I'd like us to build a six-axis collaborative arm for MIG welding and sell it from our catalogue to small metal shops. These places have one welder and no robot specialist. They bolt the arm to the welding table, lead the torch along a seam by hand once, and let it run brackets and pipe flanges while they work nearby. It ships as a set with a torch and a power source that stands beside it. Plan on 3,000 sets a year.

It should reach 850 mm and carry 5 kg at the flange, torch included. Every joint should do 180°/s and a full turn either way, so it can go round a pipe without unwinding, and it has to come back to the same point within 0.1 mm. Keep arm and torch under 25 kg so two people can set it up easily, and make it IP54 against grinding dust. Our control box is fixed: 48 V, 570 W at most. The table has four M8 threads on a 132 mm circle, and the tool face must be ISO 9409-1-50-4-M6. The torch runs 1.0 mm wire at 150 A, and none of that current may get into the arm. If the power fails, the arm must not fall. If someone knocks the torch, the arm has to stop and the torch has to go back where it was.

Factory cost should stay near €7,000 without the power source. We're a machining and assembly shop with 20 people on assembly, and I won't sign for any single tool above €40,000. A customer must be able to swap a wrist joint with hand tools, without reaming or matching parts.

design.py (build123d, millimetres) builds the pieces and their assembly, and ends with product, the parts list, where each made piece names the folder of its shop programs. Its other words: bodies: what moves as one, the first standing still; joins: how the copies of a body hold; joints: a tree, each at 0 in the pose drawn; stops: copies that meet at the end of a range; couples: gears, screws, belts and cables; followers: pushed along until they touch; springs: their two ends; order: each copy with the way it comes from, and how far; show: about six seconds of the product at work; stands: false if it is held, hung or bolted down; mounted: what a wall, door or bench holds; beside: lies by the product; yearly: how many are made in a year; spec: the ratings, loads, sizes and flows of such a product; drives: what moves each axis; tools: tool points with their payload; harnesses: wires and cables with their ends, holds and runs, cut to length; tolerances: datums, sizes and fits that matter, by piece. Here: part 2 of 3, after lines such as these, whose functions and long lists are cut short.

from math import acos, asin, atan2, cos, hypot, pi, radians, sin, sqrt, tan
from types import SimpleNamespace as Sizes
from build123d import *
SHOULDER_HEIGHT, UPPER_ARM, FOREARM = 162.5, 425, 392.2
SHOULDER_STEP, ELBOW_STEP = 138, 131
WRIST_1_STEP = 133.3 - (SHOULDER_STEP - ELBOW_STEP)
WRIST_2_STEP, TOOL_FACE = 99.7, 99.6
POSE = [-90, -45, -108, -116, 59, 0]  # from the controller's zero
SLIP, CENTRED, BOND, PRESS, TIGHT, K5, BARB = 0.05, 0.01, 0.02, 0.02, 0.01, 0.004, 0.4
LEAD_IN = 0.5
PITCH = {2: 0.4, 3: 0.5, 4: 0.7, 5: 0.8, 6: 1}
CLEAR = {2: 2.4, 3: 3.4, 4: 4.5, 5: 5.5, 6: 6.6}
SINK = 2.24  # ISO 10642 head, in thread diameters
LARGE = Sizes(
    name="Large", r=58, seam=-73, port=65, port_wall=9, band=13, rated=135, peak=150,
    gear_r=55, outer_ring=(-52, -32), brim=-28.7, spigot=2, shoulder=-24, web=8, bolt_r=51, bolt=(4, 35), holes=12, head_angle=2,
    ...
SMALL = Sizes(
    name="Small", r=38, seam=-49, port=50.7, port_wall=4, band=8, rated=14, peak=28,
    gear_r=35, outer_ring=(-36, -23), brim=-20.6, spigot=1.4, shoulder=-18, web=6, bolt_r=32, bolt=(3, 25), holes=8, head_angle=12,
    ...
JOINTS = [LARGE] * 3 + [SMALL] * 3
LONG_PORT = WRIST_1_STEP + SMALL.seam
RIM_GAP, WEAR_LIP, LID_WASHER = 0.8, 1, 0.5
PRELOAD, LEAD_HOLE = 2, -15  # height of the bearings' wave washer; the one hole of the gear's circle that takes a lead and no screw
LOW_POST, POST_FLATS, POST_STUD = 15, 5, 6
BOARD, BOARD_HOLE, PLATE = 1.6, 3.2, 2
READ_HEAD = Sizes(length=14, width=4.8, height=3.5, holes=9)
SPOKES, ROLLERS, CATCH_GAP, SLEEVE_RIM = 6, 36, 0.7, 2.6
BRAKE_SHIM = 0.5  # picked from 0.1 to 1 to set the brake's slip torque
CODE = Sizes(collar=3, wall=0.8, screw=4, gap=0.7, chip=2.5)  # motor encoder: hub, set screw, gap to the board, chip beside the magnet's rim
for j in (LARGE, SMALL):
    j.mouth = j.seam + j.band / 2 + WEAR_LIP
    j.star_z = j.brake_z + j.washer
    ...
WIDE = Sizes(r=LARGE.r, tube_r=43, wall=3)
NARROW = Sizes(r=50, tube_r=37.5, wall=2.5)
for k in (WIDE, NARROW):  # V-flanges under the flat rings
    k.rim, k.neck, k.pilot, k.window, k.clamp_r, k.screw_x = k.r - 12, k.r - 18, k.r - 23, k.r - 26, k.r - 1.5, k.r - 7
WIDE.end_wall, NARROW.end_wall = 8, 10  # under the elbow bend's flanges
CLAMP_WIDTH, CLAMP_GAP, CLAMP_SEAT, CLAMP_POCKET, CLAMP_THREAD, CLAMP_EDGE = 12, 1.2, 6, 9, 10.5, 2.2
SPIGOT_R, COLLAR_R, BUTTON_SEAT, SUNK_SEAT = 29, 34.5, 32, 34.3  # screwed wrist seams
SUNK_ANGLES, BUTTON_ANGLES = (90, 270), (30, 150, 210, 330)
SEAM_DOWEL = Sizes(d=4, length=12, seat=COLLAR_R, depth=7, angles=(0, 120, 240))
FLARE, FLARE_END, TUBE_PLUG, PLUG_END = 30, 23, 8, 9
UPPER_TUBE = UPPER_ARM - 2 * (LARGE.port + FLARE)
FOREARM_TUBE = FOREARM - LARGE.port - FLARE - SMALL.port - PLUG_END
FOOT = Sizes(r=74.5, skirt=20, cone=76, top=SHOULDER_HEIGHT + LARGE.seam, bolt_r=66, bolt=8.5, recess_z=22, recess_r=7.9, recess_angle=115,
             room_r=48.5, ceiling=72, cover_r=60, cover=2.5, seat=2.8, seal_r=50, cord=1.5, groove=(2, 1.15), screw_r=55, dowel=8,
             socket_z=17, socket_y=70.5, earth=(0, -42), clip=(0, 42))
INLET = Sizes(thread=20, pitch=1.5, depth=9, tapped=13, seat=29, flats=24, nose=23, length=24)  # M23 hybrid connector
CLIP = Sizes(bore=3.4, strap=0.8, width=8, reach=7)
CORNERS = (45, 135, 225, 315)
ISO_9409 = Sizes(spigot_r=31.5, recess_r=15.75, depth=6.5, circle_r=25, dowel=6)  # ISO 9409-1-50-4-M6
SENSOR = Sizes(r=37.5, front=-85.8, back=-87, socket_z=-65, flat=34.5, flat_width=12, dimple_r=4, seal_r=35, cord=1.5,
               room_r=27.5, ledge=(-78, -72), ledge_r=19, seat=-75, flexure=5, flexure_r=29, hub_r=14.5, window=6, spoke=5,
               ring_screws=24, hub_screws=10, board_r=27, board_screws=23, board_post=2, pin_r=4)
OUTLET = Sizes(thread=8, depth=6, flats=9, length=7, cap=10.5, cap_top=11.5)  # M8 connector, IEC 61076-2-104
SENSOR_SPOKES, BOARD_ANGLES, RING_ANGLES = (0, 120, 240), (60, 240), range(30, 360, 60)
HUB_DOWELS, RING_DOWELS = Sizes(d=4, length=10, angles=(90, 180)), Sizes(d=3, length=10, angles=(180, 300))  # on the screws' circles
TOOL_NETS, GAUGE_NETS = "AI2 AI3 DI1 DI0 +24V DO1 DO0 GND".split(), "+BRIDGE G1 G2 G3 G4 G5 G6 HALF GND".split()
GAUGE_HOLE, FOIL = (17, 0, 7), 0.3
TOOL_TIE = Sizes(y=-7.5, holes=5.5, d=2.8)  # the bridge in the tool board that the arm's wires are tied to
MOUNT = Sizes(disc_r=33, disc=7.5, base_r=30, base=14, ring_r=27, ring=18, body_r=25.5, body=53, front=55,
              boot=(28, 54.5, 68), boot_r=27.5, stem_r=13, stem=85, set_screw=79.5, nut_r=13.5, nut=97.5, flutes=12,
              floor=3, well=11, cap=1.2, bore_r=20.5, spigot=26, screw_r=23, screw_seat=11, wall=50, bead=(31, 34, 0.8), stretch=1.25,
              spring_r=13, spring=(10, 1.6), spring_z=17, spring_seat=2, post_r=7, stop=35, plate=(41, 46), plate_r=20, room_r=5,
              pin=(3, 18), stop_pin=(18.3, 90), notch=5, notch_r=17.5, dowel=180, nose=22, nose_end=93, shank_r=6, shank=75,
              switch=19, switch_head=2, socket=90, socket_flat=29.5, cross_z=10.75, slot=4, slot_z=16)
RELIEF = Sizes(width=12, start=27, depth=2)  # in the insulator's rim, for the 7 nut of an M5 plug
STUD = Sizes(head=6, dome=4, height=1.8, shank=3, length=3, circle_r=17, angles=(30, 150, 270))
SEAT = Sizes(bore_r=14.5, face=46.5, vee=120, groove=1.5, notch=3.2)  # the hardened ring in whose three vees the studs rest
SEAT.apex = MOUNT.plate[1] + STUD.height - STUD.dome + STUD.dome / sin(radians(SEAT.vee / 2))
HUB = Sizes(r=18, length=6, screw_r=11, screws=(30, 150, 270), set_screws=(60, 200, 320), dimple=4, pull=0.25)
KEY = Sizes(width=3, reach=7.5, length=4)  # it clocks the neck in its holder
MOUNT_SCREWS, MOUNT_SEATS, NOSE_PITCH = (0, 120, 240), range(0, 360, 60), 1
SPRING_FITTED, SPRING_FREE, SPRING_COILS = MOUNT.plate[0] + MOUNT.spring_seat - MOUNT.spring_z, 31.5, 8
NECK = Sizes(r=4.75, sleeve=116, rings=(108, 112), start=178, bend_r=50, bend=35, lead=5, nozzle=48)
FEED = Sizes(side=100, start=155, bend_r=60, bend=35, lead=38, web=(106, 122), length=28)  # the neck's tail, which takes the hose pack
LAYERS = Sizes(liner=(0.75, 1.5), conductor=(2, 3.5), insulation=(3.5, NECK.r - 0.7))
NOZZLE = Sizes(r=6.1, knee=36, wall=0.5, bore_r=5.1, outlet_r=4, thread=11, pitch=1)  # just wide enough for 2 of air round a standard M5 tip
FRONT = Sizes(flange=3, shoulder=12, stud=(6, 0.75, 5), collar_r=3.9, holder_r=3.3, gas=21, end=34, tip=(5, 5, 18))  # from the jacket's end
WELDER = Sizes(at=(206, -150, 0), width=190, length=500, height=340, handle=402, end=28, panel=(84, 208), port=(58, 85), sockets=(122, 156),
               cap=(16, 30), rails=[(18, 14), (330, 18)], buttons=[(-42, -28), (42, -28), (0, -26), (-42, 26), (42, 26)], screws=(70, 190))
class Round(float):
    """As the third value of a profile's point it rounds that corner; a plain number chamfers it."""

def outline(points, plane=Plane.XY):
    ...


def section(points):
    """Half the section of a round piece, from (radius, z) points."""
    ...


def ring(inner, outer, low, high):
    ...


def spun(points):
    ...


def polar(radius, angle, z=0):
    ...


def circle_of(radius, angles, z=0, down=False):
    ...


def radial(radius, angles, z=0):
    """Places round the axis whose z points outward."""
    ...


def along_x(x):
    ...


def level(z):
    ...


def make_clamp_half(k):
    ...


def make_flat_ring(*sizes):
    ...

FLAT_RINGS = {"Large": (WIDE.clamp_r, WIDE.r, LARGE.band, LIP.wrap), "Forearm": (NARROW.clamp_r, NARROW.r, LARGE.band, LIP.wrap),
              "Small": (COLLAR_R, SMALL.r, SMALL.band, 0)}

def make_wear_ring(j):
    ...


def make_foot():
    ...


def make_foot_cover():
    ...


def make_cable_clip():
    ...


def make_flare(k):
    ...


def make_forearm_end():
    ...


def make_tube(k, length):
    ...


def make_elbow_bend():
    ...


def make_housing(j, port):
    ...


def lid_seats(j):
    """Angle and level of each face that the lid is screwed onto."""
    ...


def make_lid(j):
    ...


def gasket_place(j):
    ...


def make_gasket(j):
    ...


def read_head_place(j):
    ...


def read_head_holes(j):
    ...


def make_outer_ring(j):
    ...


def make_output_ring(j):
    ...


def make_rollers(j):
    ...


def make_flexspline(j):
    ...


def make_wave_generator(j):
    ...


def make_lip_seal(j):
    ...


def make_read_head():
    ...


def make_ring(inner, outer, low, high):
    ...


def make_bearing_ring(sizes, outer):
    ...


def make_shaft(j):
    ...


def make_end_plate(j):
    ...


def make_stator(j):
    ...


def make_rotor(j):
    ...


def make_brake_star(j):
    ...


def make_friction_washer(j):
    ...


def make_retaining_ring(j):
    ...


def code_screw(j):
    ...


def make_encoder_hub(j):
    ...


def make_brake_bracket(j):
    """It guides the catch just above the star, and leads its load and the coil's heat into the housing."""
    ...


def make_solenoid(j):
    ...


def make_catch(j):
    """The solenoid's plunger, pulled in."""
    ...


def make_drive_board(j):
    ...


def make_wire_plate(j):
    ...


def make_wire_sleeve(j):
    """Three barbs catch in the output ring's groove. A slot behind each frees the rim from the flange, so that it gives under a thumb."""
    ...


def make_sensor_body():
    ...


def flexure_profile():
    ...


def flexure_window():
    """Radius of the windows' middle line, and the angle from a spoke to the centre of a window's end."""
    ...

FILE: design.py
def make_flexure():
    s, (radius, start) = SENSOR, flexure_window()
    with BuildPart() as flexure:
        revolve(section(flexure_profile()))
        with BuildSketch(level(s.ledge[0])):
            for angle in SENSOR_SPOKES:
                SlotArc(Edge.make_three_point_arc(*[polar(radius, angle + a) for a in (start, 60, 120 - start)]), s.window)
        extrude(amount=s.flexure, dir=(0, 0, -1), mode=Mode.SUBTRACT)
        with Locations(circle_of(s.ring_screws, RING_ANGLES, s.ledge[0])):
            Hole(1.5, s.flexure)
        with Locations(circle_of(s.hub_screws, CORNERS, s.ledge[0])):
            Hole(CLEAR[4] / 2, s.flexure)
        for circle, dowels in ((s.hub_screws, HUB_DOWELS), (s.ring_screws, RING_DOWELS)):
            with Locations(circle_of(circle, dowels.angles, s.ledge[0])):
                Hole(dowels.d / 2 - TIGHT, s.flexure)
    return flexure.part


def make_gauge_foil():
    """At each spoke's waist a pair of shear gauges on the face reads the force across it, and a pair on the flank the force along the axis."""
    s, (radius, start) = SENSOR, flexure_window()
    with BuildPart() as foil:
        with BuildSketch(level(s.ledge[0])):
            with PolarLocations(radius, len(SENSOR_SPOKES)):
                Rectangle(3, s.spoke + 2)
            Circle(radius - 1)
            Circle(s.hub_r - 0.7, mode=Mode.SUBTRACT)
        extrude(amount=FOIL)
        with BuildSketch(level(s.ledge[0])):
            with PolarLocations(radius, len(SENSOR_SPOKES), start):
                Circle(s.window / 2)
                Circle(s.window / 2 - FOIL, mode=Mode.SUBTRACT)
            with PolarLocations(radius, len(SENSOR_SPOKES)):
                Rectangle(3, s.spoke + 2, mode=Mode.INTERSECT)
        extrude(amount=0.5 - s.flexure)
    return foil.part


def tool_flange_profile():
    s, iso = SENSOR, ISO_9409
    hub, step = s.ledge[0] - s.flexure, iso.depth - TOOL_FACE
    return [(0, step + 0.5), (s.dimple_r, step + 0.5), (s.dimple_r, step - 0.3), (iso.recess_r, step - 0.3), (iso.recess_r, -TOOL_FACE, LEAD_IN),
            (iso.spigot_r, -TOOL_FACE, LEAD_IN), (iso.spigot_r, step), (s.r, step, 1.5),
            (s.r, s.back, 0.3), (s.hub_r, s.back, Round(1)), (s.hub_r, hub), (s.pin_r - SLIP, hub), (s.pin_r - SLIP, hub + 4, LEAD_IN), (0, hub + 4)]


def make_tool_flange():
    s, iso = SENSOR, ISO_9409
    with BuildPart() as flange:
        revolve(section(tool_flange_profile()))
        with Locations(circle_of(iso.circle_r, CORNERS, -TOOL_FACE, down=True)):
            CounterSinkHole(3, 3 + LEAD_IN, 10.5, 90)
        with Locations(circle_of(iso.circle_r, [180], -TOOL_FACE, down=True)):
            CounterSinkHole(iso.dowel / 2, iso.dowel / 2 + LEAD_IN, 7, 90)
        with Locations(circle_of(s.hub_screws, CORNERS, s.ledge[0] - s.flexure)):
            Hole(2, 9.2)
        with Locations(circle_of(s.hub_screws, HUB_DOWELS.angles, s.ledge[0] - s.flexure)):
            Hole(HUB_DOWELS.d / 2, HUB_DOWELS.length - s.flexure + 1)
    return flange.part


def tool_board_holes():
    """Place and diameter: gauge leads, cable tie, screws."""
    return [(GAUGE_HOLE[:2], GAUGE_HOLE[2]), *[((side * TOOL_TIE.holes / 2, TOOL_TIE.y), TOOL_TIE.d) for side in (-1, 1)],
            *[(polar(SENSOR.board_screws, a)[:2], BOARD_HOLE) for a in BOARD_ANGLES]]


def make_tool_board():
    with BuildPart() as board:
        with BuildSketch():
            Circle(SENSOR.board_r)
            for at, d in tool_board_holes():
                with Locations(at):
                    Circle(d / 2, mode=Mode.SUBTRACT)
        extrude(amount=BOARD)
    return board.part


def make_o_ring(at):
    with BuildPart() as seal:
        Torus(at.seal_r + at.cord / 2, at.cord / 2)
    return seal.part


def make_socket(thread, depth, flats, nose, length, pins, data=0):
    """A round panel socket that is screwed in; z = 0 is the panel's face. Data pins stand in a screen of their own in the middle."""
    with BuildPart() as socket:
        revolve(section([(0, -depth), (thread / 2, -depth, 0.4), (thread / 2, 0), (nose / 2, 0.5), (nose / 2, length, 0.3),
                         (0.4 * nose, length), (0.4 * nose, length / 2), (0, length / 2)]))
        with BuildSketch():
            RegularPolygon(flats / 2, 6, major_radius=False)
        extrude(amount=length / 4)
        with BuildSketch(level(length / 2)):
            with PolarLocations(0.24 * nose, pins):
                Circle(0.045 * nose)
            if data:
                Circle(0.14 * nose)
                Circle(0.12 * nose, mode=Mode.SUBTRACT)
                with PolarLocations(0.06 * nose, data):
                    Circle(0.02 * nose)
        extrude(amount=length / 2 - 0.5)
    return socket.part


def make_socket_cap():
    bore, r, rim = OUTLET.thread / 2, OUTLET.cap / 2, OUTLET.length / 4 + 0.25
    with BuildPart() as cap:
        revolve(section([(bore, rim), (r, rim), (r, OUTLET.cap_top, Round(2)), (0, OUTLET.cap_top), (0, OUTLET.length), (bore, OUTLET.length)]))
    return cap.part


# ================================================================ collision mount
def insulator_profile():
    m, boss = MOUNT, ISO_9409.recess_r - SLIP
    return [(0, -5.8), (boss, -5.8, LEAD_IN), (boss, 0), (m.disc_r, 0, 0.3), (m.disc_r, m.disc, 0.3), (m.room_r - SLIP, m.disc), (m.room_r - SLIP, m.disc + 3, 0.3), (0, m.disc + 3)]


def make_insulator():
    m, iso = MOUNT, ISO_9409
    with BuildPart() as disc:
        revolve(section(insulator_profile()))
        with Locations(circle_of(iso.circle_r, CORNERS, m.disc)):  # the screws are locked and drawn to 3 Nm only, and their heads lie under plastic caps
            CounterBoreHole(CLEAR[6] / 2, m.well / 2, m.disc - m.floor, m.disc)
        with Locations(polar(iso.circle_r, 270)):
            Hole(iso.dowel / 2, 4)
        with Locations(circle_of(HUB.screw_r, HUB.screws, m.disc)):
            Hole(2, 10.3)
        with BuildSketch(level(m.disc).rotated((0, 0, m.socket))):
            SlotCenterPoint((m.disc_r + RELIEF.width, 0), (RELIEF.start + RELIEF.width / 2, 0), RELIEF.width)
        extrude(amount=-RELIEF.depth, mode=Mode.SUBTRACT)
    return disc.part


def make_screw_cap():
    with BuildPart() as cap:
        revolve(section([(0, -MOUNT.cap), (MOUNT.well / 2, -MOUNT.cap, 0.3), (MOUNT.well / 2, 0), (0, 0)]))
        with BuildSketch(level(-MOUNT.cap)):
            Circle(1.9)
        extrude(amount=-1.5)
    return cap.part


def hub_profile():
    low, high = MOUNT.disc, MOUNT.disc + HUB.length
    return [(MOUNT.room_r, low, LEAD_IN), (HUB.r, low, 0.3), (HUB.r, high, LEAD_IN), (MOUNT.room_r, high)]


DIMPLES = radial(HUB.r, HUB.set_screws, MOUNT.cross_z - HUB.pull)


def make_hub():
    """The closed mount slips over it. The set screws' cones meet its dimples off centre, which clocks the mount and draws it onto the insulator."""
    with BuildPart() as hub:
        revolve(section(hub_profile()))
        with Locations(circle_of(HUB.screw_r, HUB.screws, MOUNT.disc + HUB.length)):
            CounterSinkHole(CLEAR[4] / 2, 4 * SINK / 2, HUB.length, 90)
        with Locations(DIMPLES):
            CounterSinkHole(0.75, HUB.dimple / 2, 2.5, 90)
    return hub.part


def mount_base_profile():
    m, spigot, recess, floor = MOUNT, MOUNT.bore_r - BOND, HUB.r + BOND, MOUNT.disc + HUB.length + 0.2
    return [(recess, m.disc, LEAD_IN), (m.base_r, m.disc, 0.3), (m.base_r, m.base, 0.4), (spigot, m.base), (spigot, m.spigot, LEAD_IN), (m.post_r, m.spigot),
            (m.post_r, m.stop, 0.5), (5.2, m.stop), (5.2, m.stop - m.switch_head), (4, m.stop - m.switch_head), (4, m.stop - 10), (m.room_r, m.stop - 10),
            (m.room_r, floor, LEAD_IN), (recess, floor)]


def make_mount_base():
    m = MOUNT
    with BuildPart() as base:
        revolve(section(mount_base_profile()))
        with Locations(circle_of(m.screw_r, MOUNT_SCREWS, m.disc, down=True)):
            CounterBoreHole(CLEAR[3] / 2, 3, m.screw_seat - m.disc, m.base - m.disc)
        with Locations(polar(m.screw_r, m.dowel, m.base)):
            Hole(m.pin[0] / 2 - TIGHT, m.base - m.disc)
        with Locations(circle_of(m.spring_r, MOUNT_SEATS, m.spigot)):
            Hole(m.spring[0] / 2 + 0.25, m.spigot - m.spring_z)
        with Locations(radial(m.base_r, HUB.set_screws, m.cross_z)):
            Hole(2, m.base_r - HUB.r + 1)
        with Locations(radial(m.socket_flat, [m.socket], m.cross_z)):  # a flat for the socket's O-ring
            Box(m.base, m.base, 2, align=(Align.CENTER, Align.CENTER, Align.MIN), mode=Mode.SUBTRACT)
            Hole(2.5, 7.5)
            Hole(2.25, 10)
        with BuildSketch(level(m.disc).rotated((0, 0, m.socket))):  # for the socket's leads, open to the back
            SlotCenterPoint((HUB.r / 2 + 1, 0), (0, 0), m.slot)
        extrude(amount=m.slot_z - m.disc, mode=Mode.SUBTRACT)
    return base.part


def spacer_ring_profile():
    m = MOUNT
    return [(m.bore_r, m.base, 0.3), (m.ring_r, m.base, 0.5), (m.ring_r, m.ring, 0.5), (m.bore_r, m.ring)]


def make_spacer_ring():
    """Its length sets the springs' preload."""
    with BuildPart() as spacer:
        revolve(section(spacer_ring_profile()))
        with Locations(circle_of(MOUNT.screw_r, (*MOUNT_SCREWS, MOUNT.dowel), MOUNT.ring)):
            Hole(1.6)
    return spacer.part


def boot_bead():
    r, (low, high, depth) = MOUNT.body_r, MOUNT.bead
    return [(r, low), (r - depth, low + 0.4), (r - depth, high - 0.4), (r, high)]


def mount_body_profile():
    m = MOUNT
    return [(m.bore_r, m.ring, 0.2), (m.body_r, m.ring, 0.2), *boot_bead(), (m.body_r, m.body, 1), (m.bore_r + 2, m.body), (m.bore_r + 0.5, m.front),
            (m.stem_r + 3, m.front), (SEAT.bore_r, m.wall), (m.bore_r, m.wall)]


def make_mount_body():
    m = MOUNT
    with BuildPart() as body:
        revolve(section(mount_body_profile()))
        with Locations(circle_of(m.screw_r, MOUNT_SCREWS, m.ring)):
            Hole(1.5, 11)
        with Locations(polar(m.screw_r, m.dowel, m.ring)):
            Hole(m.pin[0] / 2, 9)
        with Locations(polar(*m.stop_pin, m.front)):
            Hole(m.pin[0] / 2 - TIGHT, m.front - m.wall)
    return body.part


def seat_ring_profile(stock=0):
    outer, back = MOUNT.bore_r - BOND + stock, MOUNT.wall + stock
    return [(SEAT.bore_r, SEAT.face, 0.3), (outer, SEAT.face, 0.3 + stock), (outer, back, 0.3 + 2 * stock), (SEAT.bore_r, back)]


def make_seat_ring():
    """Three greased vees hold the holder at six points: 2400 MPa at rest, and 4000 if one stud takes all, where the steel bears 4200.
    Six points ask for no fit, so the flanks stay as they are hardened."""
    flank = SEAT.apex - SEAT.face
    half = flank * tan(radians(SEAT.vee / 2))
    with BuildPart() as seat:
        revolve(section(seat_ring_profile()))
        for angle in STUD.angles:
            for cut in ([(-half, SEAT.face), (half, SEAT.face), (0, SEAT.apex)], ring(-SEAT.groove / 2, SEAT.groove / 2, SEAT.face, SEAT.apex + 0.1)):
                extrude(Rot(0, 0, angle) * outline(cut, Plane.YZ), MOUNT.body_r, dir=polar(1, angle), mode=Mode.SUBTRACT)
        with BuildSketch(level(SEAT.face).rotated((0, 0, MOUNT.stop_pin[1]))):
            SlotCenterPoint((MOUNT.body_r, 0), (MOUNT.stop_pin[0], 0), SEAT.notch)
        extrude(amount=MOUNT.wall - SEAT.face, mode=Mode.SUBTRACT)
    return seat.part


def holder_profile():
    m, nose = MOUNT, MOUNT.nose / 2
    return [(0, m.plate[0]), (m.plate_r - 0.8, m.plate[0], 0.3), (m.plate_r, m.plate[1] - 1.5), (m.plate_r, m.plate[1], 0.3),
            (m.stem_r, m.plate[1], Round(0.8)), (m.stem_r, m.stem, 0.3), (nose - 1.2, m.stem), (nose - 1.2, m.stem + 2),
            (nose, m.stem + 2), (nose, m.nose_end, 1), (m.shank_r, m.nose_end, LEAD_IN), (m.shank_r, m.shank - 1), (0, m.shank - 1)]


def make_holder():
    m = MOUNT
    with BuildPart() as holder:
        revolve(section(holder_profile()))
        with Locations(circle_of(STUD.circle_r, STUD.angles, m.plate[1])):
            Hole(STUD.shank / 2 - TIGHT, STUD.length + 0.7)
        with Locations(circle_of(m.spring_r, MOUNT_SEATS, m.plate[0])):
            Hole(m.spring[0] / 2 + 0.25, m.spring_seat)
        with Locations(radial(m.stem_r, [270], m.set_screw)):
            Hole(3, m.stem_r)
        with BuildSketch(level(m.plate[0]).rotated((0, 0, m.stop_pin[1]))):  # the pin in this notch ends a twist at 3 degrees, with the studs still on their vees' flanks
            SlotCenterPoint((m.plate_r, 0), (m.notch_r, 0), m.notch)
        extrude(amount=m.plate[1] - m.plate[0], mode=Mode.SUBTRACT)
        with BuildSketch(level(m.nose_end)):  # for the neck's key
            SlotCenterPoint((0, KEY.reach / 2), (0, 0), KEY.width)
        extrude(amount=-KEY.length - 0.5, mode=Mode.SUBTRACT)
    return holder.part


def make_neck_nut():
    m, thread, seat, step_r, step = MOUNT, MOUNT.nose / 2, MOUNT.nose_end + 2, MOUNT.nut_r - 1, MOUNT.nut - 3.5
    with BuildPart() as nut:
        revolve(section([(thread, m.stem + 0.5), (m.nut_r, m.stem + 0.5, 0.6), (m.nut_r, step, 0.5), (step_r, step), (step_r, m.nut, 0.6), (8.1, m.nut), (8.1, seat),
                         (9.7, seat), (thread + 0.2, m.nose_end), (thread + 0.2, m.nose_end - 1), (thread, m.nose_end - 1)]))
        with BuildSketch(level(step)):
            with PolarLocations(step_r + 1.4, m.flutes):
                Circle(2)
        extrude(amount=m.nut - step, mode=Mode.SUBTRACT)
    return nut.part


def boot_profile():
    m, (start, knee, end) = MOUNT, MOUNT.boot  # the bore is drawn as moulded and the outside as stretched on the body
    return [(m.boot_r, start, Round(1)), (m.boot_r, knee, Round(3)), (m.stem_r + 2, end - 4.5, Round(6)), (m.stem_r + 2, end, Round(0.8)), (m.stem_r, end),
            (m.stem_r, end - 5.5, Round(5)), *[(r - m.stretch, z) for r, z in [(m.body_r, m.body + 0.5), *boot_bead()[::-1], (m.body_r, start)]]]


def make_boot():
    with BuildPart() as boot:
        revolve(section(boot_profile()))
    return boot.part


def make_mount_spring():
    outer, wire = MOUNT.spring
    return make_ring(outer / 2 - wire, outer / 2, 0, SPRING_FITTED)


def make_switch():
    m = MOUNT
    with BuildPart() as switch:
        revolve(section([(0, -m.switch), (3.4, -m.switch, 0.3), (3.4, -12), (4, -12, 0.5), (4, -m.switch_head), (5, -m.switch_head), (5, -0.5),
                         (1.55, -0.5), (1.55, -2.5), (2.55, -2.5), (2.55, -11.5), (0, -11.5)]))
        with BuildSketch(level(-m.switch)):  # solder tags
            with GridLocations(0, 2, 1, 2):
                Rectangle(2, 0.4)
        extrude(amount=-2)
    return switch.part


def make_switch_plunger():
    tip = MOUNT.plate[0] - MOUNT.stop
    with BuildPart() as plunger:
        revolve(section([(0, -4.5), (2.5, -4.5), (2.5, -3), (1.5, -3), (1.5, tip, 0.5), (0, tip)]))
    return plunger.part


def make_seat_stud():
    with BuildPart() as stud:
        with Locations((0, 0, STUD.height - STUD.dome)):
            Sphere(STUD.dome)
        revolve(section(ring(0, STUD.head / 2, 0, STUD.dome)), mode=Mode.INTERSECT)
        revolve(section([(0, -STUD.length), (STUD.shank / 2, -STUD.length, 0.3), (STUD.shank / 2, 0), (0, 0)]))
    return stud.part


# ================================================================ bought swan neck
# Liner, conductor and insulation run unbroken from the connector on the tail to the tip; the gas flows between liner and conductor.
# The jacket, with its shank, only carries them and takes no current.
NECK.place, FEED.place = Pos(0, 0, NECK.start), Rot(0, 0, FEED.side) * Pos(0, 0, FEED.start) * Rot(180, 0, 0)
NECK_END, FEED_END = (k.place * Pos(k.bend_r, 0, 0) * Rot(0, k.bend, 0) * Pos(-k.bend_r, 0, k.lead) for k in (NECK, FEED))


def neck_tube(inner, outer):
    """One of the nested tubes: straight along the torch's axis, with a bend and a straight lead at each end."""
    with BuildPart() as tube:
        with BuildSketch(level(FEED.start)) as wall:
            Circle(outer)
            if inner:
                Circle(inner, mode=Mode.SUBTRACT)
        extrude(amount=NECK.start - FEED.start)
        for k, end in ((NECK, NECK_END), (FEED, FEED_END)):
            revolve(k.place * wall.sketch_local, Axis((k.bend_r, 0, 0), (0, 1, 0)).located(k.place), k.bend)
            extrude(end * wall.sketch_local, -k.lead)
    return tube.part


def make_neck_jacket():
    m, shank, stay, (low, high) = MOUNT, MOUNT.shank_r - BOND, NECK.r - 0.3, FEED.web
    grooves = [(r, z + rise) for z in NECK.rings for r, rise in ((6.5, -0.8), (6, 0), (6.5, 0.8))]
    with BuildPart() as jacket:
        revolve(section([(0, m.shank), (shank, m.shank, LEAD_IN), (shank, m.nose_end), (9.5, m.nose_end), (9.5, m.nose_end + 2), (8, m.nose_end + 2), (8, m.nut + 2),
                         *grooves, (6.5, NECK.sleeve, 1), (stay, NECK.sleeve), (stay, FEED.start - 4), (0, FEED.start - 4)]))
        with Locations((0, 0, m.nose_end)):
            Box(KEY.width - BOND, KEY.reach, KEY.length, align=(Align.CENTER, Align.MIN, Align.MAX))
        with Locations((0, -m.shank_r, m.set_screw)):  # flat for the set screw
            Box(12, 2, 7, mode=Mode.SUBTRACT)
        extrude(Rot(0, 0, FEED.side) * section([(0, low), (20, low), (9, high), (0, high)]), 2, both=True)
        add(neck_tube(0, NECK.r))
        add(neck_tube(0, LAYERS.insulation[1]), mode=Mode.SUBTRACT)
        add(FEED_END * spun([(LAYERS.insulation[1], 0), (NECK.r, 0), (9, 10), (9, FEED.length, 0.6), (7.5, FEED.length), (7.5, 10)]))  # M18 x 1 for the hose's support nut
    return jacket.part


def make_neck_insulation():
    inner, outer = LAYERS.insulation
    with BuildPart() as insulation:
        add(neck_tube(inner, outer))
        add(FEED_END * spun([(inner, 0), (outer, 0), (7.5, 10), (7.5, FEED.length + 3), (6.5, FEED.length + 3), (6.5, 10)]))
        add(NECK_END * spun(ring(inner, outer, 0, FRONT.flange)))  # it runs on into the nozzle's seat: 3.5 of creepage
    return insulation.part


def make_neck_conductor():
    (inner, outer), end, (stud, _, length) = LAYERS.conductor, FEED.length, FRONT.stud
    with BuildPart() as conductor:
        add(neck_tube(inner, outer))
        add(FEED_END * spun([(inner, 0), (outer, 0), (6.5, 10), (6.5, end), (5, end), (5, end - 10), (4, end - 10), (4, 12), (3, 12), (inner, 7)]))  # M10 x 1 for the hose's nipple
        add(NECK_END * spun([(inner, 0), (outer, 0), (outer, FRONT.shoulder), (stud / 2, FRONT.shoulder), (stud / 2, FRONT.shoulder + length), (inner, FRONT.shoulder + length)]))
    return conductor.part


def make_wire_liner():
    inner, outer = LAYERS.liner
    with BuildPart() as head:  # a funnel for the wire, and two flats for the gas
        revolve(section([(inner, 0), (outer, 0), (outer, 12), (3.7, 12), (3.7, 18), (1.7, 18), (inner, 13)]))
        Box(4, 10, 40, mode=Mode.INTERSECT)
    with BuildPart() as liner:
        add(neck_tube(inner, outer))
        add([FEED_END * head.part, NECK_END * spun(ring(inner, outer, 0, FRONT.end - FRONT.tip[1]))])
    return liner.part


def make_tip_holder():
    """Screwed onto the conductor; its collar shuts the nozzle's seat in."""
    f, (stud, _, length), (tip, screwed, _), bore = FRONT, FRONT.stud, FRONT.tip, LAYERS.conductor[0]
    floor = f.shoulder + length + 0.5
    with BuildPart() as holder:
        revolve(section([(stud / 2, f.shoulder), (f.collar_r, f.shoulder), (f.collar_r, floor + 1), (f.holder_r, floor + 2), (f.holder_r, f.end), (tip / 2, f.end),
                         (tip / 2, f.end - screwed), (LAYERS.liner[1], f.end - screwed), (LAYERS.liner[1], f.gas + 3), (bore, f.gas + 2), (bore, floor), (stud / 2, floor)]))
        with Locations(radial(0, [0, 90], f.gas)):  # gas holes
            Hole(0.7, f.collar_r)
        with BuildSketch(level(f.end - screwed)):  # for a hexagon key, before liner and tip go in
            RegularPolygon(LAYERS.liner[1] + SLIP, 6, major_radius=False)
        extrude(amount=-3, mode=Mode.SUBTRACT)
    return holder.part


def make_contact_tip():
    d, screwed, length = FRONT.tip
    start = FRONT.end - screwed
    with BuildPart() as tip:
        revolve(section([(0.55, start), (d / 2, start), (d / 2, FRONT.end), (3, FRONT.end), (3, NOZZLE.knee), (2.5, start + length - 5), (1.4, start + length), (0.55, start + length)]))
    return tip.part


def make_nozzle_seat():
    """Ceramic: it carries the nozzle on a thread, and its skirt covers the live tip holder."""
    f, n, sleeve, bore, skirt = FRONT, NOZZLE, LAYERS.insulation[1] + BOND, LAYERS.conductor[1] + BOND, FRONT.collar_r + 0.1
    with BuildPart() as seat:
        revolve(section([(sleeve, 0), (n.r, 0, 0.8), (n.r, f.flange), (n.thread / 2, f.flange), (n.thread / 2, f.shoulder - 1), (n.bore_r - 0.2, f.shoulder - 1),
                         (n.bore_r - 0.2, f.end), (skirt, f.end), (skirt, f.shoulder), (bore, f.shoulder), (bore, f.flange), (sleeve, f.flange)]))
    return seat.part


def make_nozzle():
    f, n = FRONT, NOZZLE
    with BuildPart() as nozzle:
        revolve(section([(n.thread / 2, f.flange), (n.r, f.flange), (n.bore_r + n.wall, n.knee), (n.outlet_r + n.wall, NECK.nozzle), (n.outlet_r, NECK.nozzle), (n.bore_r, n.knee),
                         (n.bore_r, f.shoulder), (n.thread / 2, f.shoulder)]))
    return nozzle.part


# ================================================================ bought welder: origin at its front left foot, y toward its back
def make_welder_case():
    w = WELDER
    with BuildPart() as case:
        extrude(outline([(3, 10, 4), (w.width - 3, 10, 4), (w.width - 3, w.height, 6), (3, w.height, 6)], Plane.XZ.offset(-w.end)), w.length - 2 * w.end, dir=(0, 1, 0))
        with Locations([(x, w.length / 2, z) for x in (3, w.width - 3) for z in (26, w.height - 20)]):  # seams of the side panels
            Box(3, w.length, 2, mode=Mode.SUBTRACT)
        for z, height in w.rails:
            with Locations([(x, w.length / 2, z) for x in (5.5, w.width - 5.5)]):
                Box(8, w.length - 2 * (w.end + w.cap[0]), height)
    return case.part


def welder_end(front):
    w, middle = WELDER, WELDER.width / 2
    with BuildPart() as end:
        face = [(0, 0), (25, 0), (30, 8), (w.width - 30, 8), (w.width - 25, 0), (w.width, 0), (w.width, w.height, Round(20)), (w.width - 22, w.handle - 10, Round(14)),
                (middle, w.handle + 2, Round(150)), (22, w.handle - 10, Round(14)), (0, w.height, Round(20))]
        extrude(outline(face, Plane.XZ.offset(-w.end)), w.end + 20, dir=(0, -1, 0))
        side = [(w.end, 0), (0, 0), (0, 150, Round(100)), (-16 * front - 2, 240, Round(200)), (-12 * front, w.height), (6, w.handle + 5), (w.end, w.handle + 5)]
        extrude(outline(side, Plane.YZ), w.width, dir=(1, 0, 0), mode=Mode.INTERSECT)
        with BuildSketch(Plane.XZ):
            with Locations((middle, w.height + 16)):
                RectangleRounded(w.width - 56, 28, 7)
        extrude(amount=40, both=True, mode=Mode.SUBTRACT)
        with BuildSketch(Plane.YZ, Plane.YZ.offset(w.width)):  # pockets in the handle's posts
            with Locations((w.end / 2 + 1, w.height + 32)):
                SlotOverall(30, 14, rotation=90)
        extrude(amount=22, both=True, mode=Mode.SUBTRACT)
        with Locations([(x, w.end, z) for x in (1.5, w.width - 1.5) for z in (6 + w.cap[1] / 2, w.height - 4 - w.cap[1] / 2)]):  # corner caps
            Box(3, 2 * w.cap[0], w.cap[1])
        add(Pos(middle, w.end, w.handle - 17) * Rot(-90, 0, 0) * spun([(12, 0), (15, 0), (14, 24), (12, 24)]))  # socket of the bar
        if front:
            with BuildSketch(Plane.XZ.offset(-16)):
                with Locations((middle, 240)):
                    RectangleRounded(w.width - 34, 170, 8)
            extrude(amount=40, mode=Mode.SUBTRACT)
            with BuildSketch(Plane.XZ.offset(-16)):  # blank cover above the controls
                with Locations((w.panel[0], 279)):
                    RectangleRounded(112, 48, 3)
            extrude(amount=6)
            with BuildSketch(Plane.XZ.offset(-1)):  # seat of the badge
                with Locations((middle, 139)):
                    RectangleRounded(30, 16, 3)
            extrude(amount=2.5)
            with Locations([(138, 0, z) for z in range(92, 128, 7)]):  # louvres
                Box(88, 10, 3.5, mode=Mode.SUBTRACT)
            with Locations(Pos(24, 0, 38) * Rot(90, 0, 0)):  # for the polarity lead
                CounterBoreHole(4, 7, 2, 12)
            with Locations(Pos(w.port[0], 0, w.port[1]) * Rot(90, 0, 0)):  # torch connection
                add(spun([(13, 0), (35, 0), (33, 5), (21, 5), (19, 14), (13, 14)]))
    return end.part


def make_welder_frame():
    w = WELDER
    with BuildPart() as frame:
        add(welder_end(front=True))
        add(Pos(w.width, w.length) * Rot(0, 0, 180) * welder_end(front=False))
        with Locations((w.width / 2, w.length / 2, 9)):  # floor
            Box(w.width - 14, w.length - 2 * w.end, 2)
    return frame.part


def make_welder_plate(width, height, thickness, wall=0):
    """Control panel, display or, with a wall, the clear cover; z points out of the front."""
    with BuildPart() as plate:
        with BuildSketch():
            RectangleRounded(width, height, 3)
        extrude(amount=thickness)
        if wall:
            with BuildSketch():
                Rectangle(width - 2 * wall, height - 2 * wall)
            extrude(amount=thickness - wall, mode=Mode.SUBTRACT)
            with BuildSketch(level(thickness)):  # the lip that lifts it
                with Locations((0, -height / 2 - 1)):
                    RectangleRounded(width / 2, 8, 3)
            extrude(amount=-wall)
            with Locations([Pos(width / 2 - inset, 0, thickness - 0.5) * Rot(90, 0, 0) for inset in (1.5, 10)]):  # ribs of its hinge
                Cylinder(2.5, height - 12)
    return plate.part


def make_welder_knob():
    with BuildPart() as knob:
        revolve(section([(0, 0), (11.5, 0), (9.5, 13, Round(2)), (0, 13)]))
    return knob.part


# ================================================================ standard parts
def make_screw(kind, d, length):
    """ISO 4762 cap, ISO 7380 button, ISO 10642 countersunk, or ISO 4026 flat or ISO 4027 cone point set screw."""
    r = d / 2
    cap, button = {2: 3.8, 3: 5.5, 4: 7, 5: 8.5, 6: 10}[d] / 2, min(0.95 * d, 5.25)
    head, top, key = {"ISO4762": ([(r, 0), (cap, 0), (cap, d, d / 10)], d, 0.8 * d),
                      "ISO7380": ([(r, 0), (button, 0), (button, 0.1 * d), (0.7 * d, 0.45 * d, Round(r)), (0.4 * d, 0.55 * d)], 0.55 * d, 0.65 * d),
                      "ISO10642": ([(r, r - SINK * r), (SINK * r, 0)], 0, 0.65 * d),
                      "ISO4026": ([(r, 0)], 0, r), "ISO4027": ([(r, 0)], 0, r)}[kind]
    with BuildPart() as screw:
        revolve(section([(0, -length), (r, -length, d * (0.45 if kind == "ISO4027" else 0.12)), *head, (0, top)]))
        with BuildSketch(level(top)):
            RegularPolygon(key / 2, 6, major_radius=False)
        extrude(amount=-0.4 * d, mode=Mode.SUBTRACT)
    return screw.part


def standoff_thread(length):
    return min(8, length - 2)


def make_standoff(length):
    with BuildPart() as standoff:
        with BuildSketch():
            RegularPolygon(POST_FLATS / 2, 6, major_radius=False)
        extrude(amount=length)
        revolve(section([(0, -POST_STUD), (1.5, -POST_STUD, 0.3), (1.5, 0), (0, 0)]))
        with Locations((0, 0, length)):
            Hole(1.5, standoff_thread(length))
    return standoff.part


def make_pin(d, length):
    with BuildPart() as pin:
        revolve(section([(0, 0), (d / 2, 0, d / 10), (d / 2, length, d / 10), (0, length)]))
    return pin.part


def make_seam_dowel():
    """z = 0 is its outer end, where a thread takes the puller."""
    with BuildPart() as dowel:
        add(Pos(0, 0, -SEAM_DOWEL.length) * make_pin(SEAM_DOWEL.d, SEAM_DOWEL.length))
        Hole(1.25, 4)
    return dowel.part


# ================================================================ where everything stands
def turned(angle):
    return Rot(0, 0, angle)


FLIP = Rot(0, 180, 0)
BASE = Pos(0, 0, SHOULDER_HEIGHT) * turned(POSE[0] - 90)
SHOULDER = BASE * along_x(SHOULDER_STEP) * turned(POSE[1] - 90)
ELBOW = SHOULDER * Pos(UPPER_ARM, 0, 0) * turned(180)
BEND = ELBOW * Pos(0, 0, -ELBOW_STEP) * turned(180 + POSE[2])
WRIST_1 = BEND * Pos(FOREARM, 0, 0) * FLIP

WRIST_2 = WRIST_1 * turned(90 - POSE[3]) * along_x(WRIST_1_STEP).inverse()
WRIST_3 = WRIST_2 * turned(180 - POSE[4]) * along_x(WRIST_2_STEP).inverse()
TOOL = WRIST_3 * turned(-POSE[5])
TORCH = TOOL * Pos(0, 0, -TOOL_FACE) * turned(90) * Rot(180, 0, 0)
HOUSINGS = [BASE, SHOULDER, ELBOW, WRIST_1, WRIST_2, WRIST_3]
OUTPUTS = [Pos(0, 0, SHOULDER_HEIGHT), BASE * along_x(SHOULDER_STEP), BEND * Pos(0, 0, ELBOW_STEP), WRIST_2 * along_x(WRIST_1_STEP), WRIST_3 * along_x(WRIST_2_STEP), TOOL]
SEAMS = [output * Pos(0, 0, j.seam) for output, j in zip(OUTPUTS, JOINTS)]
WIDE_SEAMS = [SEAMS[0], SEAMS[1], SHOULDER * along_x(LARGE.port), ELBOW * along_x(LARGE.port), SEAMS[2]]
NARROW_SEAMS = [BEND * along_x(LARGE.port)]
SCREWED_SEAMS = [WRIST_1 * along_x(SMALL.port), *SEAMS[3:]]
BASE_SOCKET = radial(FOOT.socket_y, [90], FOOT.socket_z)[0]
TOOL_SOCKET = TOOL * radial(SENSOR.flat, [180], SENSOR.socket_z)[0]
SWITCH_SOCKET = TORCH * radial(MOUNT.socket_flat, [MOUNT.socket], MOUNT.cross_z)[0]
SWITCH_SEAT = TORCH * Pos(0, 0, MOUNT.stop) * turned(MOUNT.socket)
CLIP_SEAT = Pos(*FOOT.clip, FOOT.ceiling) * FLIP
TOOL_BOARD_Z = SENSOR.ledge[1] + SENSOR.board_post
EARTH_LUG = 0.8


def on(j, *places):
    """These places in each of the three joints of a size."""
    return [housing * place for housing, size in zip(HOUSINGS, JOINTS) if size is j for place in places or [Location()]]


def on_output(j, place=Location()):
    return [output * place for output, size in zip(OUTPUTS, JOINTS) if size is j]


def on_torch(*circle, down=False):
    return [TORCH * place for place in circle_of(*circle, down=down)]


def up(*levels):
    return [Pos(0, 0, z) for z in levels]


def each(places, piece):
    return [place * piece for place in places]


def halves(seams, place=Location()):
    return [seam * turned(angle) * place for seam in seams for angle in (0, 180)]


def clamp_screw(k):
    return Pos(k.screw_x, CLAMP_SEAT, 0) * Rot(-90, 0, 0)


def solenoid_place(j):
    return Pos(polar(*j.catch, j.bracket_z + j.bracket))


def standoff_stack(j):
    """Three storeys of (length, place); on the low side of a large joint the lid rests on the wire plate itself."""
    storeys = [(j.post_z, [LOW_POST] * 4), (j.board_z + BOARD, [j.mid_post] * 4), (j.plate_z + PLATE, j.top_posts)]
    return [[(length, turned(a) * Pos(j.post_r, 0, z) * turned(30)) for a, length in zip(j.posts, lengths) if length] for z, lengths in storeys]


STANDOFFS = [(n, storey, length, housing * place) for n, (housing, j) in enumerate(zip(HOUSINGS, JOINTS))
             for storey, row in enumerate(standoff_stack(j)) for length, place in row]


def standoffs(length):
    return each([place for *_, size, place in STANDOFFS if size == length], make_standoff(length))


def lid_screws(j):
    return on(j, *[Pos(polar(j.post_r, angle, z + j.well_floor + LID_WASHER)) for angle, z in lid_seats(j)])


def welder_front(x, z, y=0):
    return Pos(WELDER.at) * Pos(x, y, z) * Rot(90, 0, 0)


if __name__ == "__main__":
    L, S, M, W = LARGE, SMALL, MOUNT, WELDER
    panel = welder_front(*W.panel, 16)
    assembly = Compound(children=[
        Location() * make_foot(),  # Foot-1
        Pos(0, 0, FOOT.seat + FOOT.groove[1] / 2) * make_o_ring(FOOT),  # Foot seal-1
        Pos(0, 0, FOOT.seat - FOOT.cover) * make_foot_cover(),  # Foot cover-1
        *each(circle_of(FOOT.screw_r, CORNERS, FOOT.seat - FOOT.cover, down=True), make_screw("ISO10642", 3, 8)),  # Cover screw
        BASE_SOCKET * make_socket(INLET.thread, INLET.depth, INLET.flats, INLET.nose, INLET.length, 9, data=4),  # Base socket-1
        Pos(*FOOT.earth, FOOT.ceiling - EARTH_LUG) * FLIP * make_screw("ISO4762", 3, 6),  # Earth screw-1
        CLIP_SEAT * make_cable_clip(),  # Cable clip-1
        CLIP_SEAT * Pos(0, 0, 2 * CLIP.strap) * make_screw("ISO7380", 3, 6),  # Clip screw-1
        *each(on(L), make_housing(L, L.port)),  # Large housing
        *each([WRIST_1, WRIST_3], make_housing(S, S.port)),  # Small housing
        WRIST_2 * make_housing(S, LONG_PORT),  # Long neck housing-1
        BEND * make_elbow_bend(),  # Elbow bend-1
        *each([seam * FLIP for seam in WIDE_SEAMS[2:4]], make_flare(WIDE)),  # Upper flare
        WIDE_SEAMS[2] * Pos(0, 0, FLARE) * make_tube(WIDE, UPPER_TUBE),  # Upper tube-1
        NARROW_SEAMS[0] * FLIP * make_flare(NARROW),  # Forearm flare-1
        NARROW_SEAMS[0] * Pos(0, 0, FLARE) * make_tube(NARROW, FOREARM_TUBE),  # Forearm tube-1
        SCREWED_SEAMS[0] * FLIP * make_forearm_end(),  # Forearm end-1
        *each(halves(WIDE_SEAMS), make_clamp_half(WIDE)),  # Large clamp half
        *each(halves(NARROW_SEAMS), make_clamp_half(NARROW)),  # Forearm clamp half
        *each(halves(WIDE_SEAMS, clamp_screw(WIDE)) + halves(NARROW_SEAMS, clamp_screw(NARROW)), make_screw("ISO4762", 5, 16)),  # Clamp screw
        *each([seam * place for seam in SCREWED_SEAMS for place in radial(SUNK_SEAT, SUNK_ANGLES)], make_screw("ISO10642", 3, 12)),  # Seam countersunk screw
        *each([seam * place for seam in SCREWED_SEAMS for place in radial(BUTTON_SEAT, BUTTON_ANGLES)], make_screw("ISO7380", 3, 10)),  # Seam screw
        *each([seam * place for seam in SCREWED_SEAMS for place in radial(SEAM_DOWEL.seat, SEAM_DOWEL.angles)], make_seam_dowel()),  # Seam dowel
        *each(WIDE_SEAMS, make_flat_ring(*FLAT_RINGS["Large"])),  # Large flat ring
        *each(NARROW_SEAMS, make_flat_ring(*FLAT_RINGS["Forearm"])),  # Forearm flat ring
        *each(SCREWED_SEAMS, make_flat_ring(*FLAT_RINGS["Small"])),  # Small flat ring
        *each(on(L), make_lid(L)),  # Large lid
        *each(on(L, gasket_place(L)), make_gasket(L)),  # Large gasket
        *each(lid_screws(L), make_screw("ISO7380", 3, L.lid_screw)),  # Large lid screw
        *each(on(L), make_wear_ring(L)),  # Large wear ring
        *each(on(L), make_outer_ring(L)),  # Large outer ring
        *each(on(L), make_rollers(L)),  # Large crossed rollers
        *each(on(L), make_flexspline(L)),  # Large flexspline
        *each(on(L), make_lip_seal(L)),  # Large lip seal
        *each(on(L), make_wave_generator(L)),  # Large wave generator
        *each(on_output(L), make_output_ring(L)),  # Large output ring
        *each(on_output(L, Pos(0, 0, L.outer_ring[0])), make_ring(L.ring_r, L.track_r, -READ_HEAD.height, -0.5)),  # Large output track
        *each(on(L, *up(L.front_z)), make_bearing_ring(L.front, outer=False)),  # Large front bearing inner
        *each(on_output(L, *up(L.front_z)), make_bearing_ring(L.front, outer=True)),  # Large front bearing outer
        *each(on(L, *up(L.rear_z)), make_bearing_ring(L.rear, outer=False)),  # Large rear bearing inner
        *each(on(L, *up(L.rear_z)), make_bearing_ring(L.rear, outer=True)),  # Large rear bearing outer
        *each(on(L, *up(L.rear_z + L.rear[2])), make_ring(L.preload_r, L.rear[1] / 2 - 0.1, 0, PRELOAD)),  # Large preload washer
        *each(on(L), make_end_plate(L)),  # Large end plate
        *each(on(L, *circle_of(L.bolt_r, L.bolt_angles, L.outer_ring[0], down=True)), make_screw("ISO4762", *L.bolt)),  # Large gear screw
        *each(on(L), make_shaft(L)),  # Large shaft
        *each(on(L), make_stator(L)),  # Large stator
        *each(on(L), make_rotor(L)),  # Large rotor
        *each(on(L, *up(L.brake_z, L.star_z + L.star)), make_friction_washer(L)),  # Large friction washer
        *each(on(L, Pos(0, 0, L.star_z) * turned(L.catch[1] + 180 / SPOKES)), make_brake_star(L)),  # Large brake star
        *each(on(L, *up(L.wave_z)), make_ring(L.brake_r + 0.2, L.shim_r - 1, 0, L.wave)),  # Large wave spring
        *each(on(L, *up(L.clip_z - BRAKE_SHIM)), make_ring(L.brake_r, L.shim_r, 0, BRAKE_SHIM)),  # Large brake shim
        *each(on(L, *up(L.clip_z)), make_retaining_ring(L)),  # Large retaining ring
        *each(on(L), make_encoder_hub(L)),  # Large encoder hub
        *each(on(L), make_ring(L.code_r + CODE.wall, L.code_out, *L.code_ring)),  # Large encoder ring
        *each(on(L, Pos(0, 0, L.bracket_z) * turned(L.catch[1])), make_brake_bracket(L)),  # Large brake bracket
        *each(on(L, *circle_of(L.bracket_r, L.bracket_angles, L.bracket_z + L.bracket)), make_screw("ISO4762", *L.bracket_screw)),  # Large bracket screw
        *each(on(L, *up(L.board_z)), make_drive_board(L)),  # Large drive board
        *each(on(L, solenoid_place(L)), make_solenoid(L)),  # Large solenoid
        *each(on(L, solenoid_place(L)), make_catch(L)),  # Large brake catch
        *each(on(L, *up(L.plate_z)), make_wire_plate(L)),  # Large wire plate
        *each(on_output(L), make_wire_sleeve(L)),  # Large wire sleeve
        *each(on(S), make_lid(S)),  # Small lid
        *each(on(S, gasket_place(S)), make_gasket(S)),  # Small gasket
        *each(lid_screws(S), make_screw("ISO7380", 3, S.lid_screw)),  # Small lid screw
        *each(on(S), make_wear_ring(S)),  # Small wear ring
        *each(on(S), make_outer_ring(S)),  # Small outer ring
        *each(on(S), make_rollers(S)),  # Small crossed rollers
        *each(on(S), make_flexspline(S)),  # Small flexspline
        *each(on(S), make_lip_seal(S)),  # Small lip seal
        *each(on(S), make_wave_generator(S)),  # Small wave generator
        *each(on_output(S), make_output_ring(S)),  # Small output ring
        *each(on_output(S, Pos(0, 0, S.outer_ring[0])), make_ring(S.ring_r, S.track_r, -READ_HEAD.height, -0.5)),  # Small output track
        *each(on(S, *up(S.front_z)), make_bearing_ring(S.front, outer=False)),  # Small front bearing inner
        *each(on_output(S, *up(S.front_z)), make_bearing_ring(S.front, outer=True)),  # Small front bearing outer
        *each(on(S, *up(S.rear_z)), make_bearing_ring(S.rear, outer=False)),  # Small rear bearing inner
        *each(on(S, *up(S.rear_z)), make_bearing_ring(S.rear, outer=True)),  # Small rear bearing outer
        *each(on(S, *up(S.rear_z + S.rear[2])), make_ring(S.preload_r, S.rear[1] / 2 - 0.1, 0, PRELOAD)),  # Small preload washer
        *each(on(S), make_end_plate(S)),  # Small end plate
        *each(on(S, *circle_of(S.bolt_r, S.bolt_angles, S.outer_ring[0], down=True)), make_screw("ISO4762", *S.bolt)),  # Small gear screw
        *each(on(S), make_shaft(S)),  # Small shaft
        *each(on(S), make_stator(S)),  # Small stator
        *each(on(S), make_rotor(S)),  # Small rotor
        *each(on(S, *up(S.brake_z, S.star_z + S.star)), make_friction_washer(S)),  # Small friction washer
        *each(on(S, Pos(0, 0, S.star_z) * turned(S.catch[1] + 180 / SPOKES)), make_brake_star(S)),  # Small brake star
        *each(on(S, *up(S.wave_z)), make_ring(S.brake_r + 0.2, S.shim_r - 1, 0, S.wave)),  # Small wave spring
        *each(on(S, *up(S.clip_z - BRAKE_SHIM)), make_ring(S.brake_r, S.shim_r, 0, BRAKE_SHIM)),  # Small brake shim
        *each(on(S, *up(S.clip_z)), make_retaining_ring(S)),  # Small retaining ring
        *each(on(S), make_encoder_hub(S)),  # Small encoder hub
        *each(on(S), make_ring(S.code_r + CODE.wall, S.code_out, *S.code_ring)),  # Small encoder ring
        *each(on(S, Pos(0, 0, S.bracket_z) * turned(S.catch[1])), make_brake_bracket(S)),  # Small brake bracket
        *each(on(S, *circle_of(S.bracket_r, S.bracket_angles, S.bracket_z + S.bracket)), make_screw("ISO4762", *S.bracket_screw)),  # Small bracket screw
        *each(on(S, *up(S.board_z)), make_drive_board(S)),  # Small drive board
        *each(on(S, solenoid_place(S)), make_solenoid(S)),  # Small solenoid
        *each(on(S, solenoid_place(S)), make_catch(S)),  # Small brake catch
        *each(on(S, *up(S.plate_z)), make_wire_plate(S)),  # Small wire plate
        *each(on_output(S), make_wire_sleeve(S)),  # Small wire sleeve
        *each(on(L, code_screw(L)) + on(S, code_screw(S)), make_screw("ISO4026", 2, CODE.screw)),  # Encoder screw
        *each(on(L, read_head_place(L)) + on(S, read_head_place(S)), make_read_head()),  # Read head
        *each([place * Pos(0, 0, READ_HEAD.height) for j in (L, S) for place in on(j, *read_head_holes(j))], make_screw("ISO4762", 2, 6)),  # Read head screw
        *each(lid_screws(L) + lid_screws(S), make_ring(1.5, 3, -LID_WASHER, 0)),  # Lid washer
        *standoffs(LOW_POST),  # Standoff 15
        *standoffs(L.mid_post),  # Standoff 8
        TOOL * make_sensor_body(),  # Sensor body-1
        TOOL * make_flexure(),  # Flexure-1
        TOOL * make_gauge_foil(),  # Strain gauges-1
        TOOL * make_tool_flange(),  # Tool flange-1
        TOOL * Pos(0, 0, (SENSOR.front + SENSOR.back) / 2) * make_o_ring(SENSOR),  # Sensor seal-1
        *each([TOOL * place for place in circle_of(SENSOR.hub_screws, CORNERS, SENSOR.ledge[0])], make_screw("ISO4762", 4, 12)),  # Hub screw
        *each([TOOL * place for place in circle_of(SENSOR.ring_screws, RING_ANGLES, SENSOR.seat)], make_screw("ISO4762", 3, 8)),  # Flexure screw
        *each([TOOL * place for place in circle_of(SENSOR.hub_screws, HUB_DOWELS.angles, SENSOR.ledge[0], down=True)], make_pin(HUB_DOWELS.d, HUB_DOWELS.length)),  # Hub dowel
        *each([TOOL * place for place in circle_of(SENSOR.ring_screws, RING_DOWELS.angles, SENSOR.ledge[0] - SENSOR.flexure)],
              make_pin(RING_DOWELS.d, RING_DOWELS.length)),  # Ring dowel
        *each([TOOL * place for place in circle_of(SENSOR.board_screws, BOARD_ANGLES, SENSOR.ledge[1])], make_ring(1.6, 3, 0, SENSOR.board_post)),  # Board spacer
        TOOL * Pos(0, 0, TOOL_BOARD_Z) * make_tool_board(),  # Tool board-1
        *each([TOOL * place for place in circle_of(SENSOR.board_screws, BOARD_ANGLES, TOOL_BOARD_Z + BOARD)], make_screw("ISO7380", 3, 8)),  # Board screw
        TOOL_SOCKET * make_socket(OUTLET.thread, OUTLET.depth, OUTLET.flats, OUTLET.thread, OUTLET.length, len(TOOL_NETS)),  # Tool socket-1
        TOOL_SOCKET * make_socket_cap(),  # Socket cap-1
        TORCH * Pos(polar(ISO_9409.circle_r, 270, -6.5)) * make_pin(ISO_9409.dowel, 10),  # Dowel-1
        TORCH * make_insulator(),  # Insulator-1
        *each(on_torch(ISO_9409.circle_r, CORNERS, M.floor), make_screw("ISO7380", 6, 10)),  # Insulator screw
        *each(on_torch(ISO_9409.circle_r, CORNERS, M.disc), make_screw_cap()),  # Screw cap
        TORCH * make_hub(),  # Mount hub-1
        *each(on_torch(HUB.screw_r, HUB.screws, M.disc + HUB.length), make_screw("ISO10642", 4, 14)),  # Mount screw
        TORCH * make_mount_base(),  # Mount base-1
        *each([TORCH * place for place in radial(HUB.r - HUB.dimple / 2 + HUB.pull + 12.2, HUB.set_screws, M.cross_z)], make_screw("ISO4027", 4, 12)),  # Mount set screw
        SWITCH_SEAT * make_switch(),  # Collision switch-1
        SWITCH_SEAT * make_switch_plunger(),  # Switch plunger-1
        SWITCH_SOCKET * make_socket(5, 6, 5.5, 5, 5, 3),  # Switch socket-1
        *each(on_torch(M.spring_r, MOUNT_SEATS, M.spring_z), make_mount_spring()),  # Mount spring
        TORCH * make_spacer_ring(),  # Spacer ring-1
        TORCH * make_mount_body(),  # Mount body-1
        *each(on_torch(M.screw_r, MOUNT_SCREWS, M.screw_seat, down=True), make_screw("ISO4762", 3, 16)),  # Body screw
        *each(on_torch(M.screw_r, [M.dowel], M.disc + 0.5) + on_torch(M.stop_pin[0], M.stop_pin[1:], M.front, down=True), make_pin(*M.pin)),  # Mount pin
        TORCH * make_seat_ring(),  # Seat ring-1
        TORCH * make_holder(),  # Torch holder-1
        *each(on_torch(STUD.circle_r, STUD.angles, M.plate[1]), make_seat_stud()),  # Seat stud
        TORCH * make_boot(),  # Boot-1
        TORCH * radial(M.stem_r, [270], M.set_screw)[0] * make_screw("ISO4026", 6, 8),  # Neck set screw-1
        TORCH * make_neck_nut(),  # Neck nut-1
        TORCH * make_neck_jacket(),  # Neck jacket-1
        TORCH * make_neck_insulation(),  # Neck insulation-1
        TORCH * make_neck_conductor(),  # Neck conductor-1
        TORCH * make_wire_liner(),  # Wire liner-1
        TORCH * NECK_END * make_tip_holder(),  # Tip holder-1
        TORCH * NECK_END * make_contact_tip(),  # Contact tip-1
        TORCH * NECK_END * make_nozzle_seat(),  # Nozzle seat-1
        TORCH * NECK_END * make_nozzle(),  # Gas nozzle-1
        Pos(W.at) * make_welder_case(),  # Welder case-1
        Pos(W.at) * make_welder_frame(),  # Welder frame-1
        welder_front(W.width / 2, W.handle - 17, W.length - W.end) * make_ring(10, 12, 0, W.length - 2 * W.end),  # Welder bar-1
        panel * make_welder_plate(112, 84, 10),  # Welder panel-1
        *each([panel * Pos(x, 24, 10) for x in (-16, 16)], make_welder_plate(27, 16, 1)),  # Welder display
        *each([panel * Pos(x, -8, 10) for x in (-18, 18)], make_welder_knob()),  # Welder knob
        panel * Pos(0, 9, 10) * make_welder_plate(14, 8, 1),  # Welder job display-1
        *each([panel * Pos(x, y, 10) for x, y in W.buttons], make_pin(8, 2)),  # Welder button
        *each([*[welder_front(*W.port) * place for place in circle_of(28, W.screws, 5)], Pos(W.at) * Pos(W.width / 2, 2, W.height + 30) * FLIP],
              make_ring(1.2, 3.5, 0, 2)),  # Welder screw head
        panel * make_welder_plate(118, 90, 28, 2),  # Welder window-1
        *each([welder_front(x, 70) for x in W.sockets], make_ring(4, 8, 0, 3)),  # Welder socket
    ])


# ================================================================ product
GREY, BLUE, BRIGHT = "#6f7274 paint", "#7dadd4 plastic", "aluminium"
ALLOY, CASTING = "aluminium 6061-T6", "aluminium A356"


def point(place, *at):
    return [round(v, 3) for v in (place * Pos(*at or (0, 0, 0))).position]


def way(place, *along):
    return [round(v, 6) for v in (place * Pos(*along or (0, 0, 1))).position - place.position]


def thread(d, place, length, male=False, pitch=None):
    """A thread from a place along its z."""
    return {"male": male, "d": d, "pitch": pitch or PITCH[d], "from": point(place), "to": point(place, 0, 0, length)}


def made(name, material, finish, **more):
    return {name: {"folder": name.lower().replace(" ", "_"), "material": material, "finish": finish, **more}}


def bought(name, sold_as, material=None, finish=None, grams=None, **more):
    return {name: {"bought": sold_as, **{key: value for key, value in {"material": material, "finish": finish, "grams": grams}.items() if value}, **more}}


def joint_pieces(j):
    n, large = j.name, j is LARGE
    size = lambda for_large, for_small: for_large if large else for_small
    # Diameter and bolt circle are the catalogue's; the output flange, the brim's H6 bore, the track and the read head's holes are ordered to drawing.
    gear = (f"hat-type strain wave gear unit, high-torque series, size {size(25, 14)}, 200 and 202 teeth, {size(140, 14)} Nm mean, {size(204, 36)} Nm peak, "
            f"with crossed roller bearing, seal, magnetic track and bearing {j.bearings[0]}-2RS")
    motor = "frameless three-phase servo motor with axial leads, 48 V, 3100 rpm, " + size("85 x 27, 0.155 Nm/A rms, 2.1 Nm rated, 5.5 Nm peak", "50 x 12, 0.14 Nm/A rms, 0.25 Nm rated, 0.7 Nm peak")
    solenoid = f"locking solenoid, spring extended, {j.coil[0]} x {j.coil[1]}, 48 V, {size(3, 2)} W to pull in, {size(0.4, 0.25)} W to hold"
    magnet = f"diametrically magnetised NdFeB encoder ring on a hub, {2 * j.code_r:g} x {2 * j.code_out:g}"
    rear = "ball bearing {}-2RS, {} x {} x {}".format(j.bearings[1], *j.rear)
    seam_threads = [thread(3, place, -8.5) for place in radial(SPIGOT_R, SUNK_ANGLES + BUTTON_ANGLES, j.seam)]
    return {
        **made(f"{n} lid", "PC-ABS", BLUE), **made(f"{n} gasket", "foam", "black rubber"), **made(f"{n} wear ring", "acetal (POM)", size("black plastic", "#c4c6c8 plastic")),
        **made(f"{n} shaft", "alloy steel 42CrMo4", "steel"), **made(f"{n} end plate", ALLOY, BRIGHT), **made(f"{n} brake star", "steel C45", "blackened steel"),
        **made(f"{n} drive board", "FR4", "green plastic"), **made(f"{n} wire plate", "aluminium 5052-H32", BRIGHT), **made(f"{n} wire sleeve", "PA6", "white plastic"),
        **bought(f"{n} outer ring", gear, "steel", "steel", size(465, 140), threads=[thread(2, place, -3.2) for place in read_head_holes(j)]),
        **bought(f"{n} output ring", gear, "steel", "steel", size(795, 260), threads=size([], seam_threads)),
        **bought(f"{n} crossed rollers", gear, "steel", "chrome", size(45, 9)), **bought(f"{n} flexspline", gear, "steel", "blackened steel", size(105, 37)),
        **bought(f"{n} wave generator", gear, "steel", "steel", size(165, 34)), **bought(f"{n} lip seal", gear, "rubber NBR", "black rubber", size(6, 2)),
        **bought(f"{n} output track", gear, "ferrite", "#4a3b32 plastic", size(14, 6)),
        **bought(f"{n} front bearing inner", gear, "steel", "steel", size(15, 7)), **bought(f"{n} front bearing outer", gear, "steel", "steel", size(25, 11)),
        **bought(f"{n} rear bearing inner", rear, "steel", "steel", size(16, 3)), **bought(f"{n} rear bearing outer", rear, "steel", "steel", size(32, 5)),
        **bought(f"{n} stator", motor, "electrical steel and copper", "copper", size(750, 125)), **bought(f"{n} rotor", motor, "steel and NdFeB", "nickel", size(275, 35)),
        **made(f"{n} friction washer", "phosphor bronze", "bronze"), **made(f"{n} brake bracket", "mild steel S235", "zinc steel"),
        **bought(f"{n} preload washer", f"wave spring washer for a {j.rear[1]} bearing bore, {size(130, 70)} N at {PRELOAD} high", "spring steel", "steel", size(2, 0.5)),
        **bought(f"{n} wave spring", f"nested wave spring for a {2 * j.brake_r:g} shaft, {size(300, 100)} N at {j.wave:g} high", "spring steel", "steel", size(4, 0.7)),
        **bought(f"{n} brake shim", f"shim ring DIN 988, {2 * j.brake_r:g} x {2 * j.shim_r:g} x {BRAKE_SHIM}", "steel", "steel", size(1.8, 0.6)),
        **bought(f"{n} retaining ring", f"retaining ring DIN 471, {2 * j.brake_r:g} x {j.clip:g}", "spring steel", "blackened steel", size(2, 0.7), flexible=True),
        **bought(f"{n} encoder ring", magnet, "NdFeB", "nickel", size(22, 5.3)),
        **bought(f"{n} encoder hub", magnet, "aluminium", BRIGHT, size(3.4, 2), threads=[thread(2, code_screw(j), 0.6 - CODE.screw)]),
        **bought(f"{n} solenoid", solenoid, "steel and copper", "zinc steel", size(20, 9), threads=[thread(j.nose[0], Location(), -j.bracket, True, j.nose[1])]),
        **bought(f"{n} brake catch", solenoid, "steel", "chrome", size(5, 2)), **bought(f"{n} bracket screw", "ISO4762 M{}x{}".format(*j.bracket_screw)),
        **bought(f"{n} gear screw", "ISO4762 M{}x{}".format(*j.bolt)), **bought(f"{n} lid screw", f"ISO7380 M3x{j.lid_screw}", finish="steel")}


SWAN_NECK = ("air-cooled MIG swan neck, 35 degrees, 150 A, with in-line hose connector M10 x 1, insulated jacket, keyed shank, union nut, liner, "
             "tip M5 x 18 for 1.0 wire, ceramic seat and screwed nozzle")
POWER_SOURCE = "MIG welding power source, 150 A, with wire feeder for 1.0 wire"
SWITCH = "plunger switch M8 x 0.75, normally closed, 7 stroke, solder tags, 24 V 0.1 A"
pieces = {
    **made("Foot", ALLOY, BRIGHT), **made("Foot cover", "aluminium 5052-H32", BRIGHT),
    **made("Large housing", CASTING, GREY), **made("Small housing", CASTING, GREY), **made("Long neck housing", CASTING, GREY), **made("Elbow bend", CASTING, GREY),
    **made("Upper flare", ALLOY, BRIGHT), **made("Upper tube", ALLOY, BRIGHT),
    **made("Forearm flare", ALLOY, BRIGHT), **made("Forearm tube", ALLOY, BRIGHT), **made("Forearm end", ALLOY, BRIGHT),
    **made("Large clamp half", ALLOY, BRIGHT), **made("Forearm clamp half", ALLOY, BRIGHT),
    **{name: piece for size in FLAT_RINGS for name, piece in made(f"{size} flat ring", "rubber NBR", "black rubber").items()},
    **joint_pieces(LARGE), **joint_pieces(SMALL),
    **made("Sensor body", ALLOY, BRIGHT), **made("Flexure", "aluminium 7075-T6", BRIGHT), **made("Tool flange", ALLOY, BRIGHT), **made("Tool board", "FR4", "green plastic"),
    **made("Insulator", "phenolic laminate", "#6b3a1e plastic"), **made("Mount hub", "alloy steel 42CrMo4", "blackened steel"),
    **made("Mount base", ALLOY, "#38383a anodised aluminium"), **made("Spacer ring", ALLOY, "#3f9fdc anodised aluminium"), **made("Mount body", ALLOY, BRIGHT),
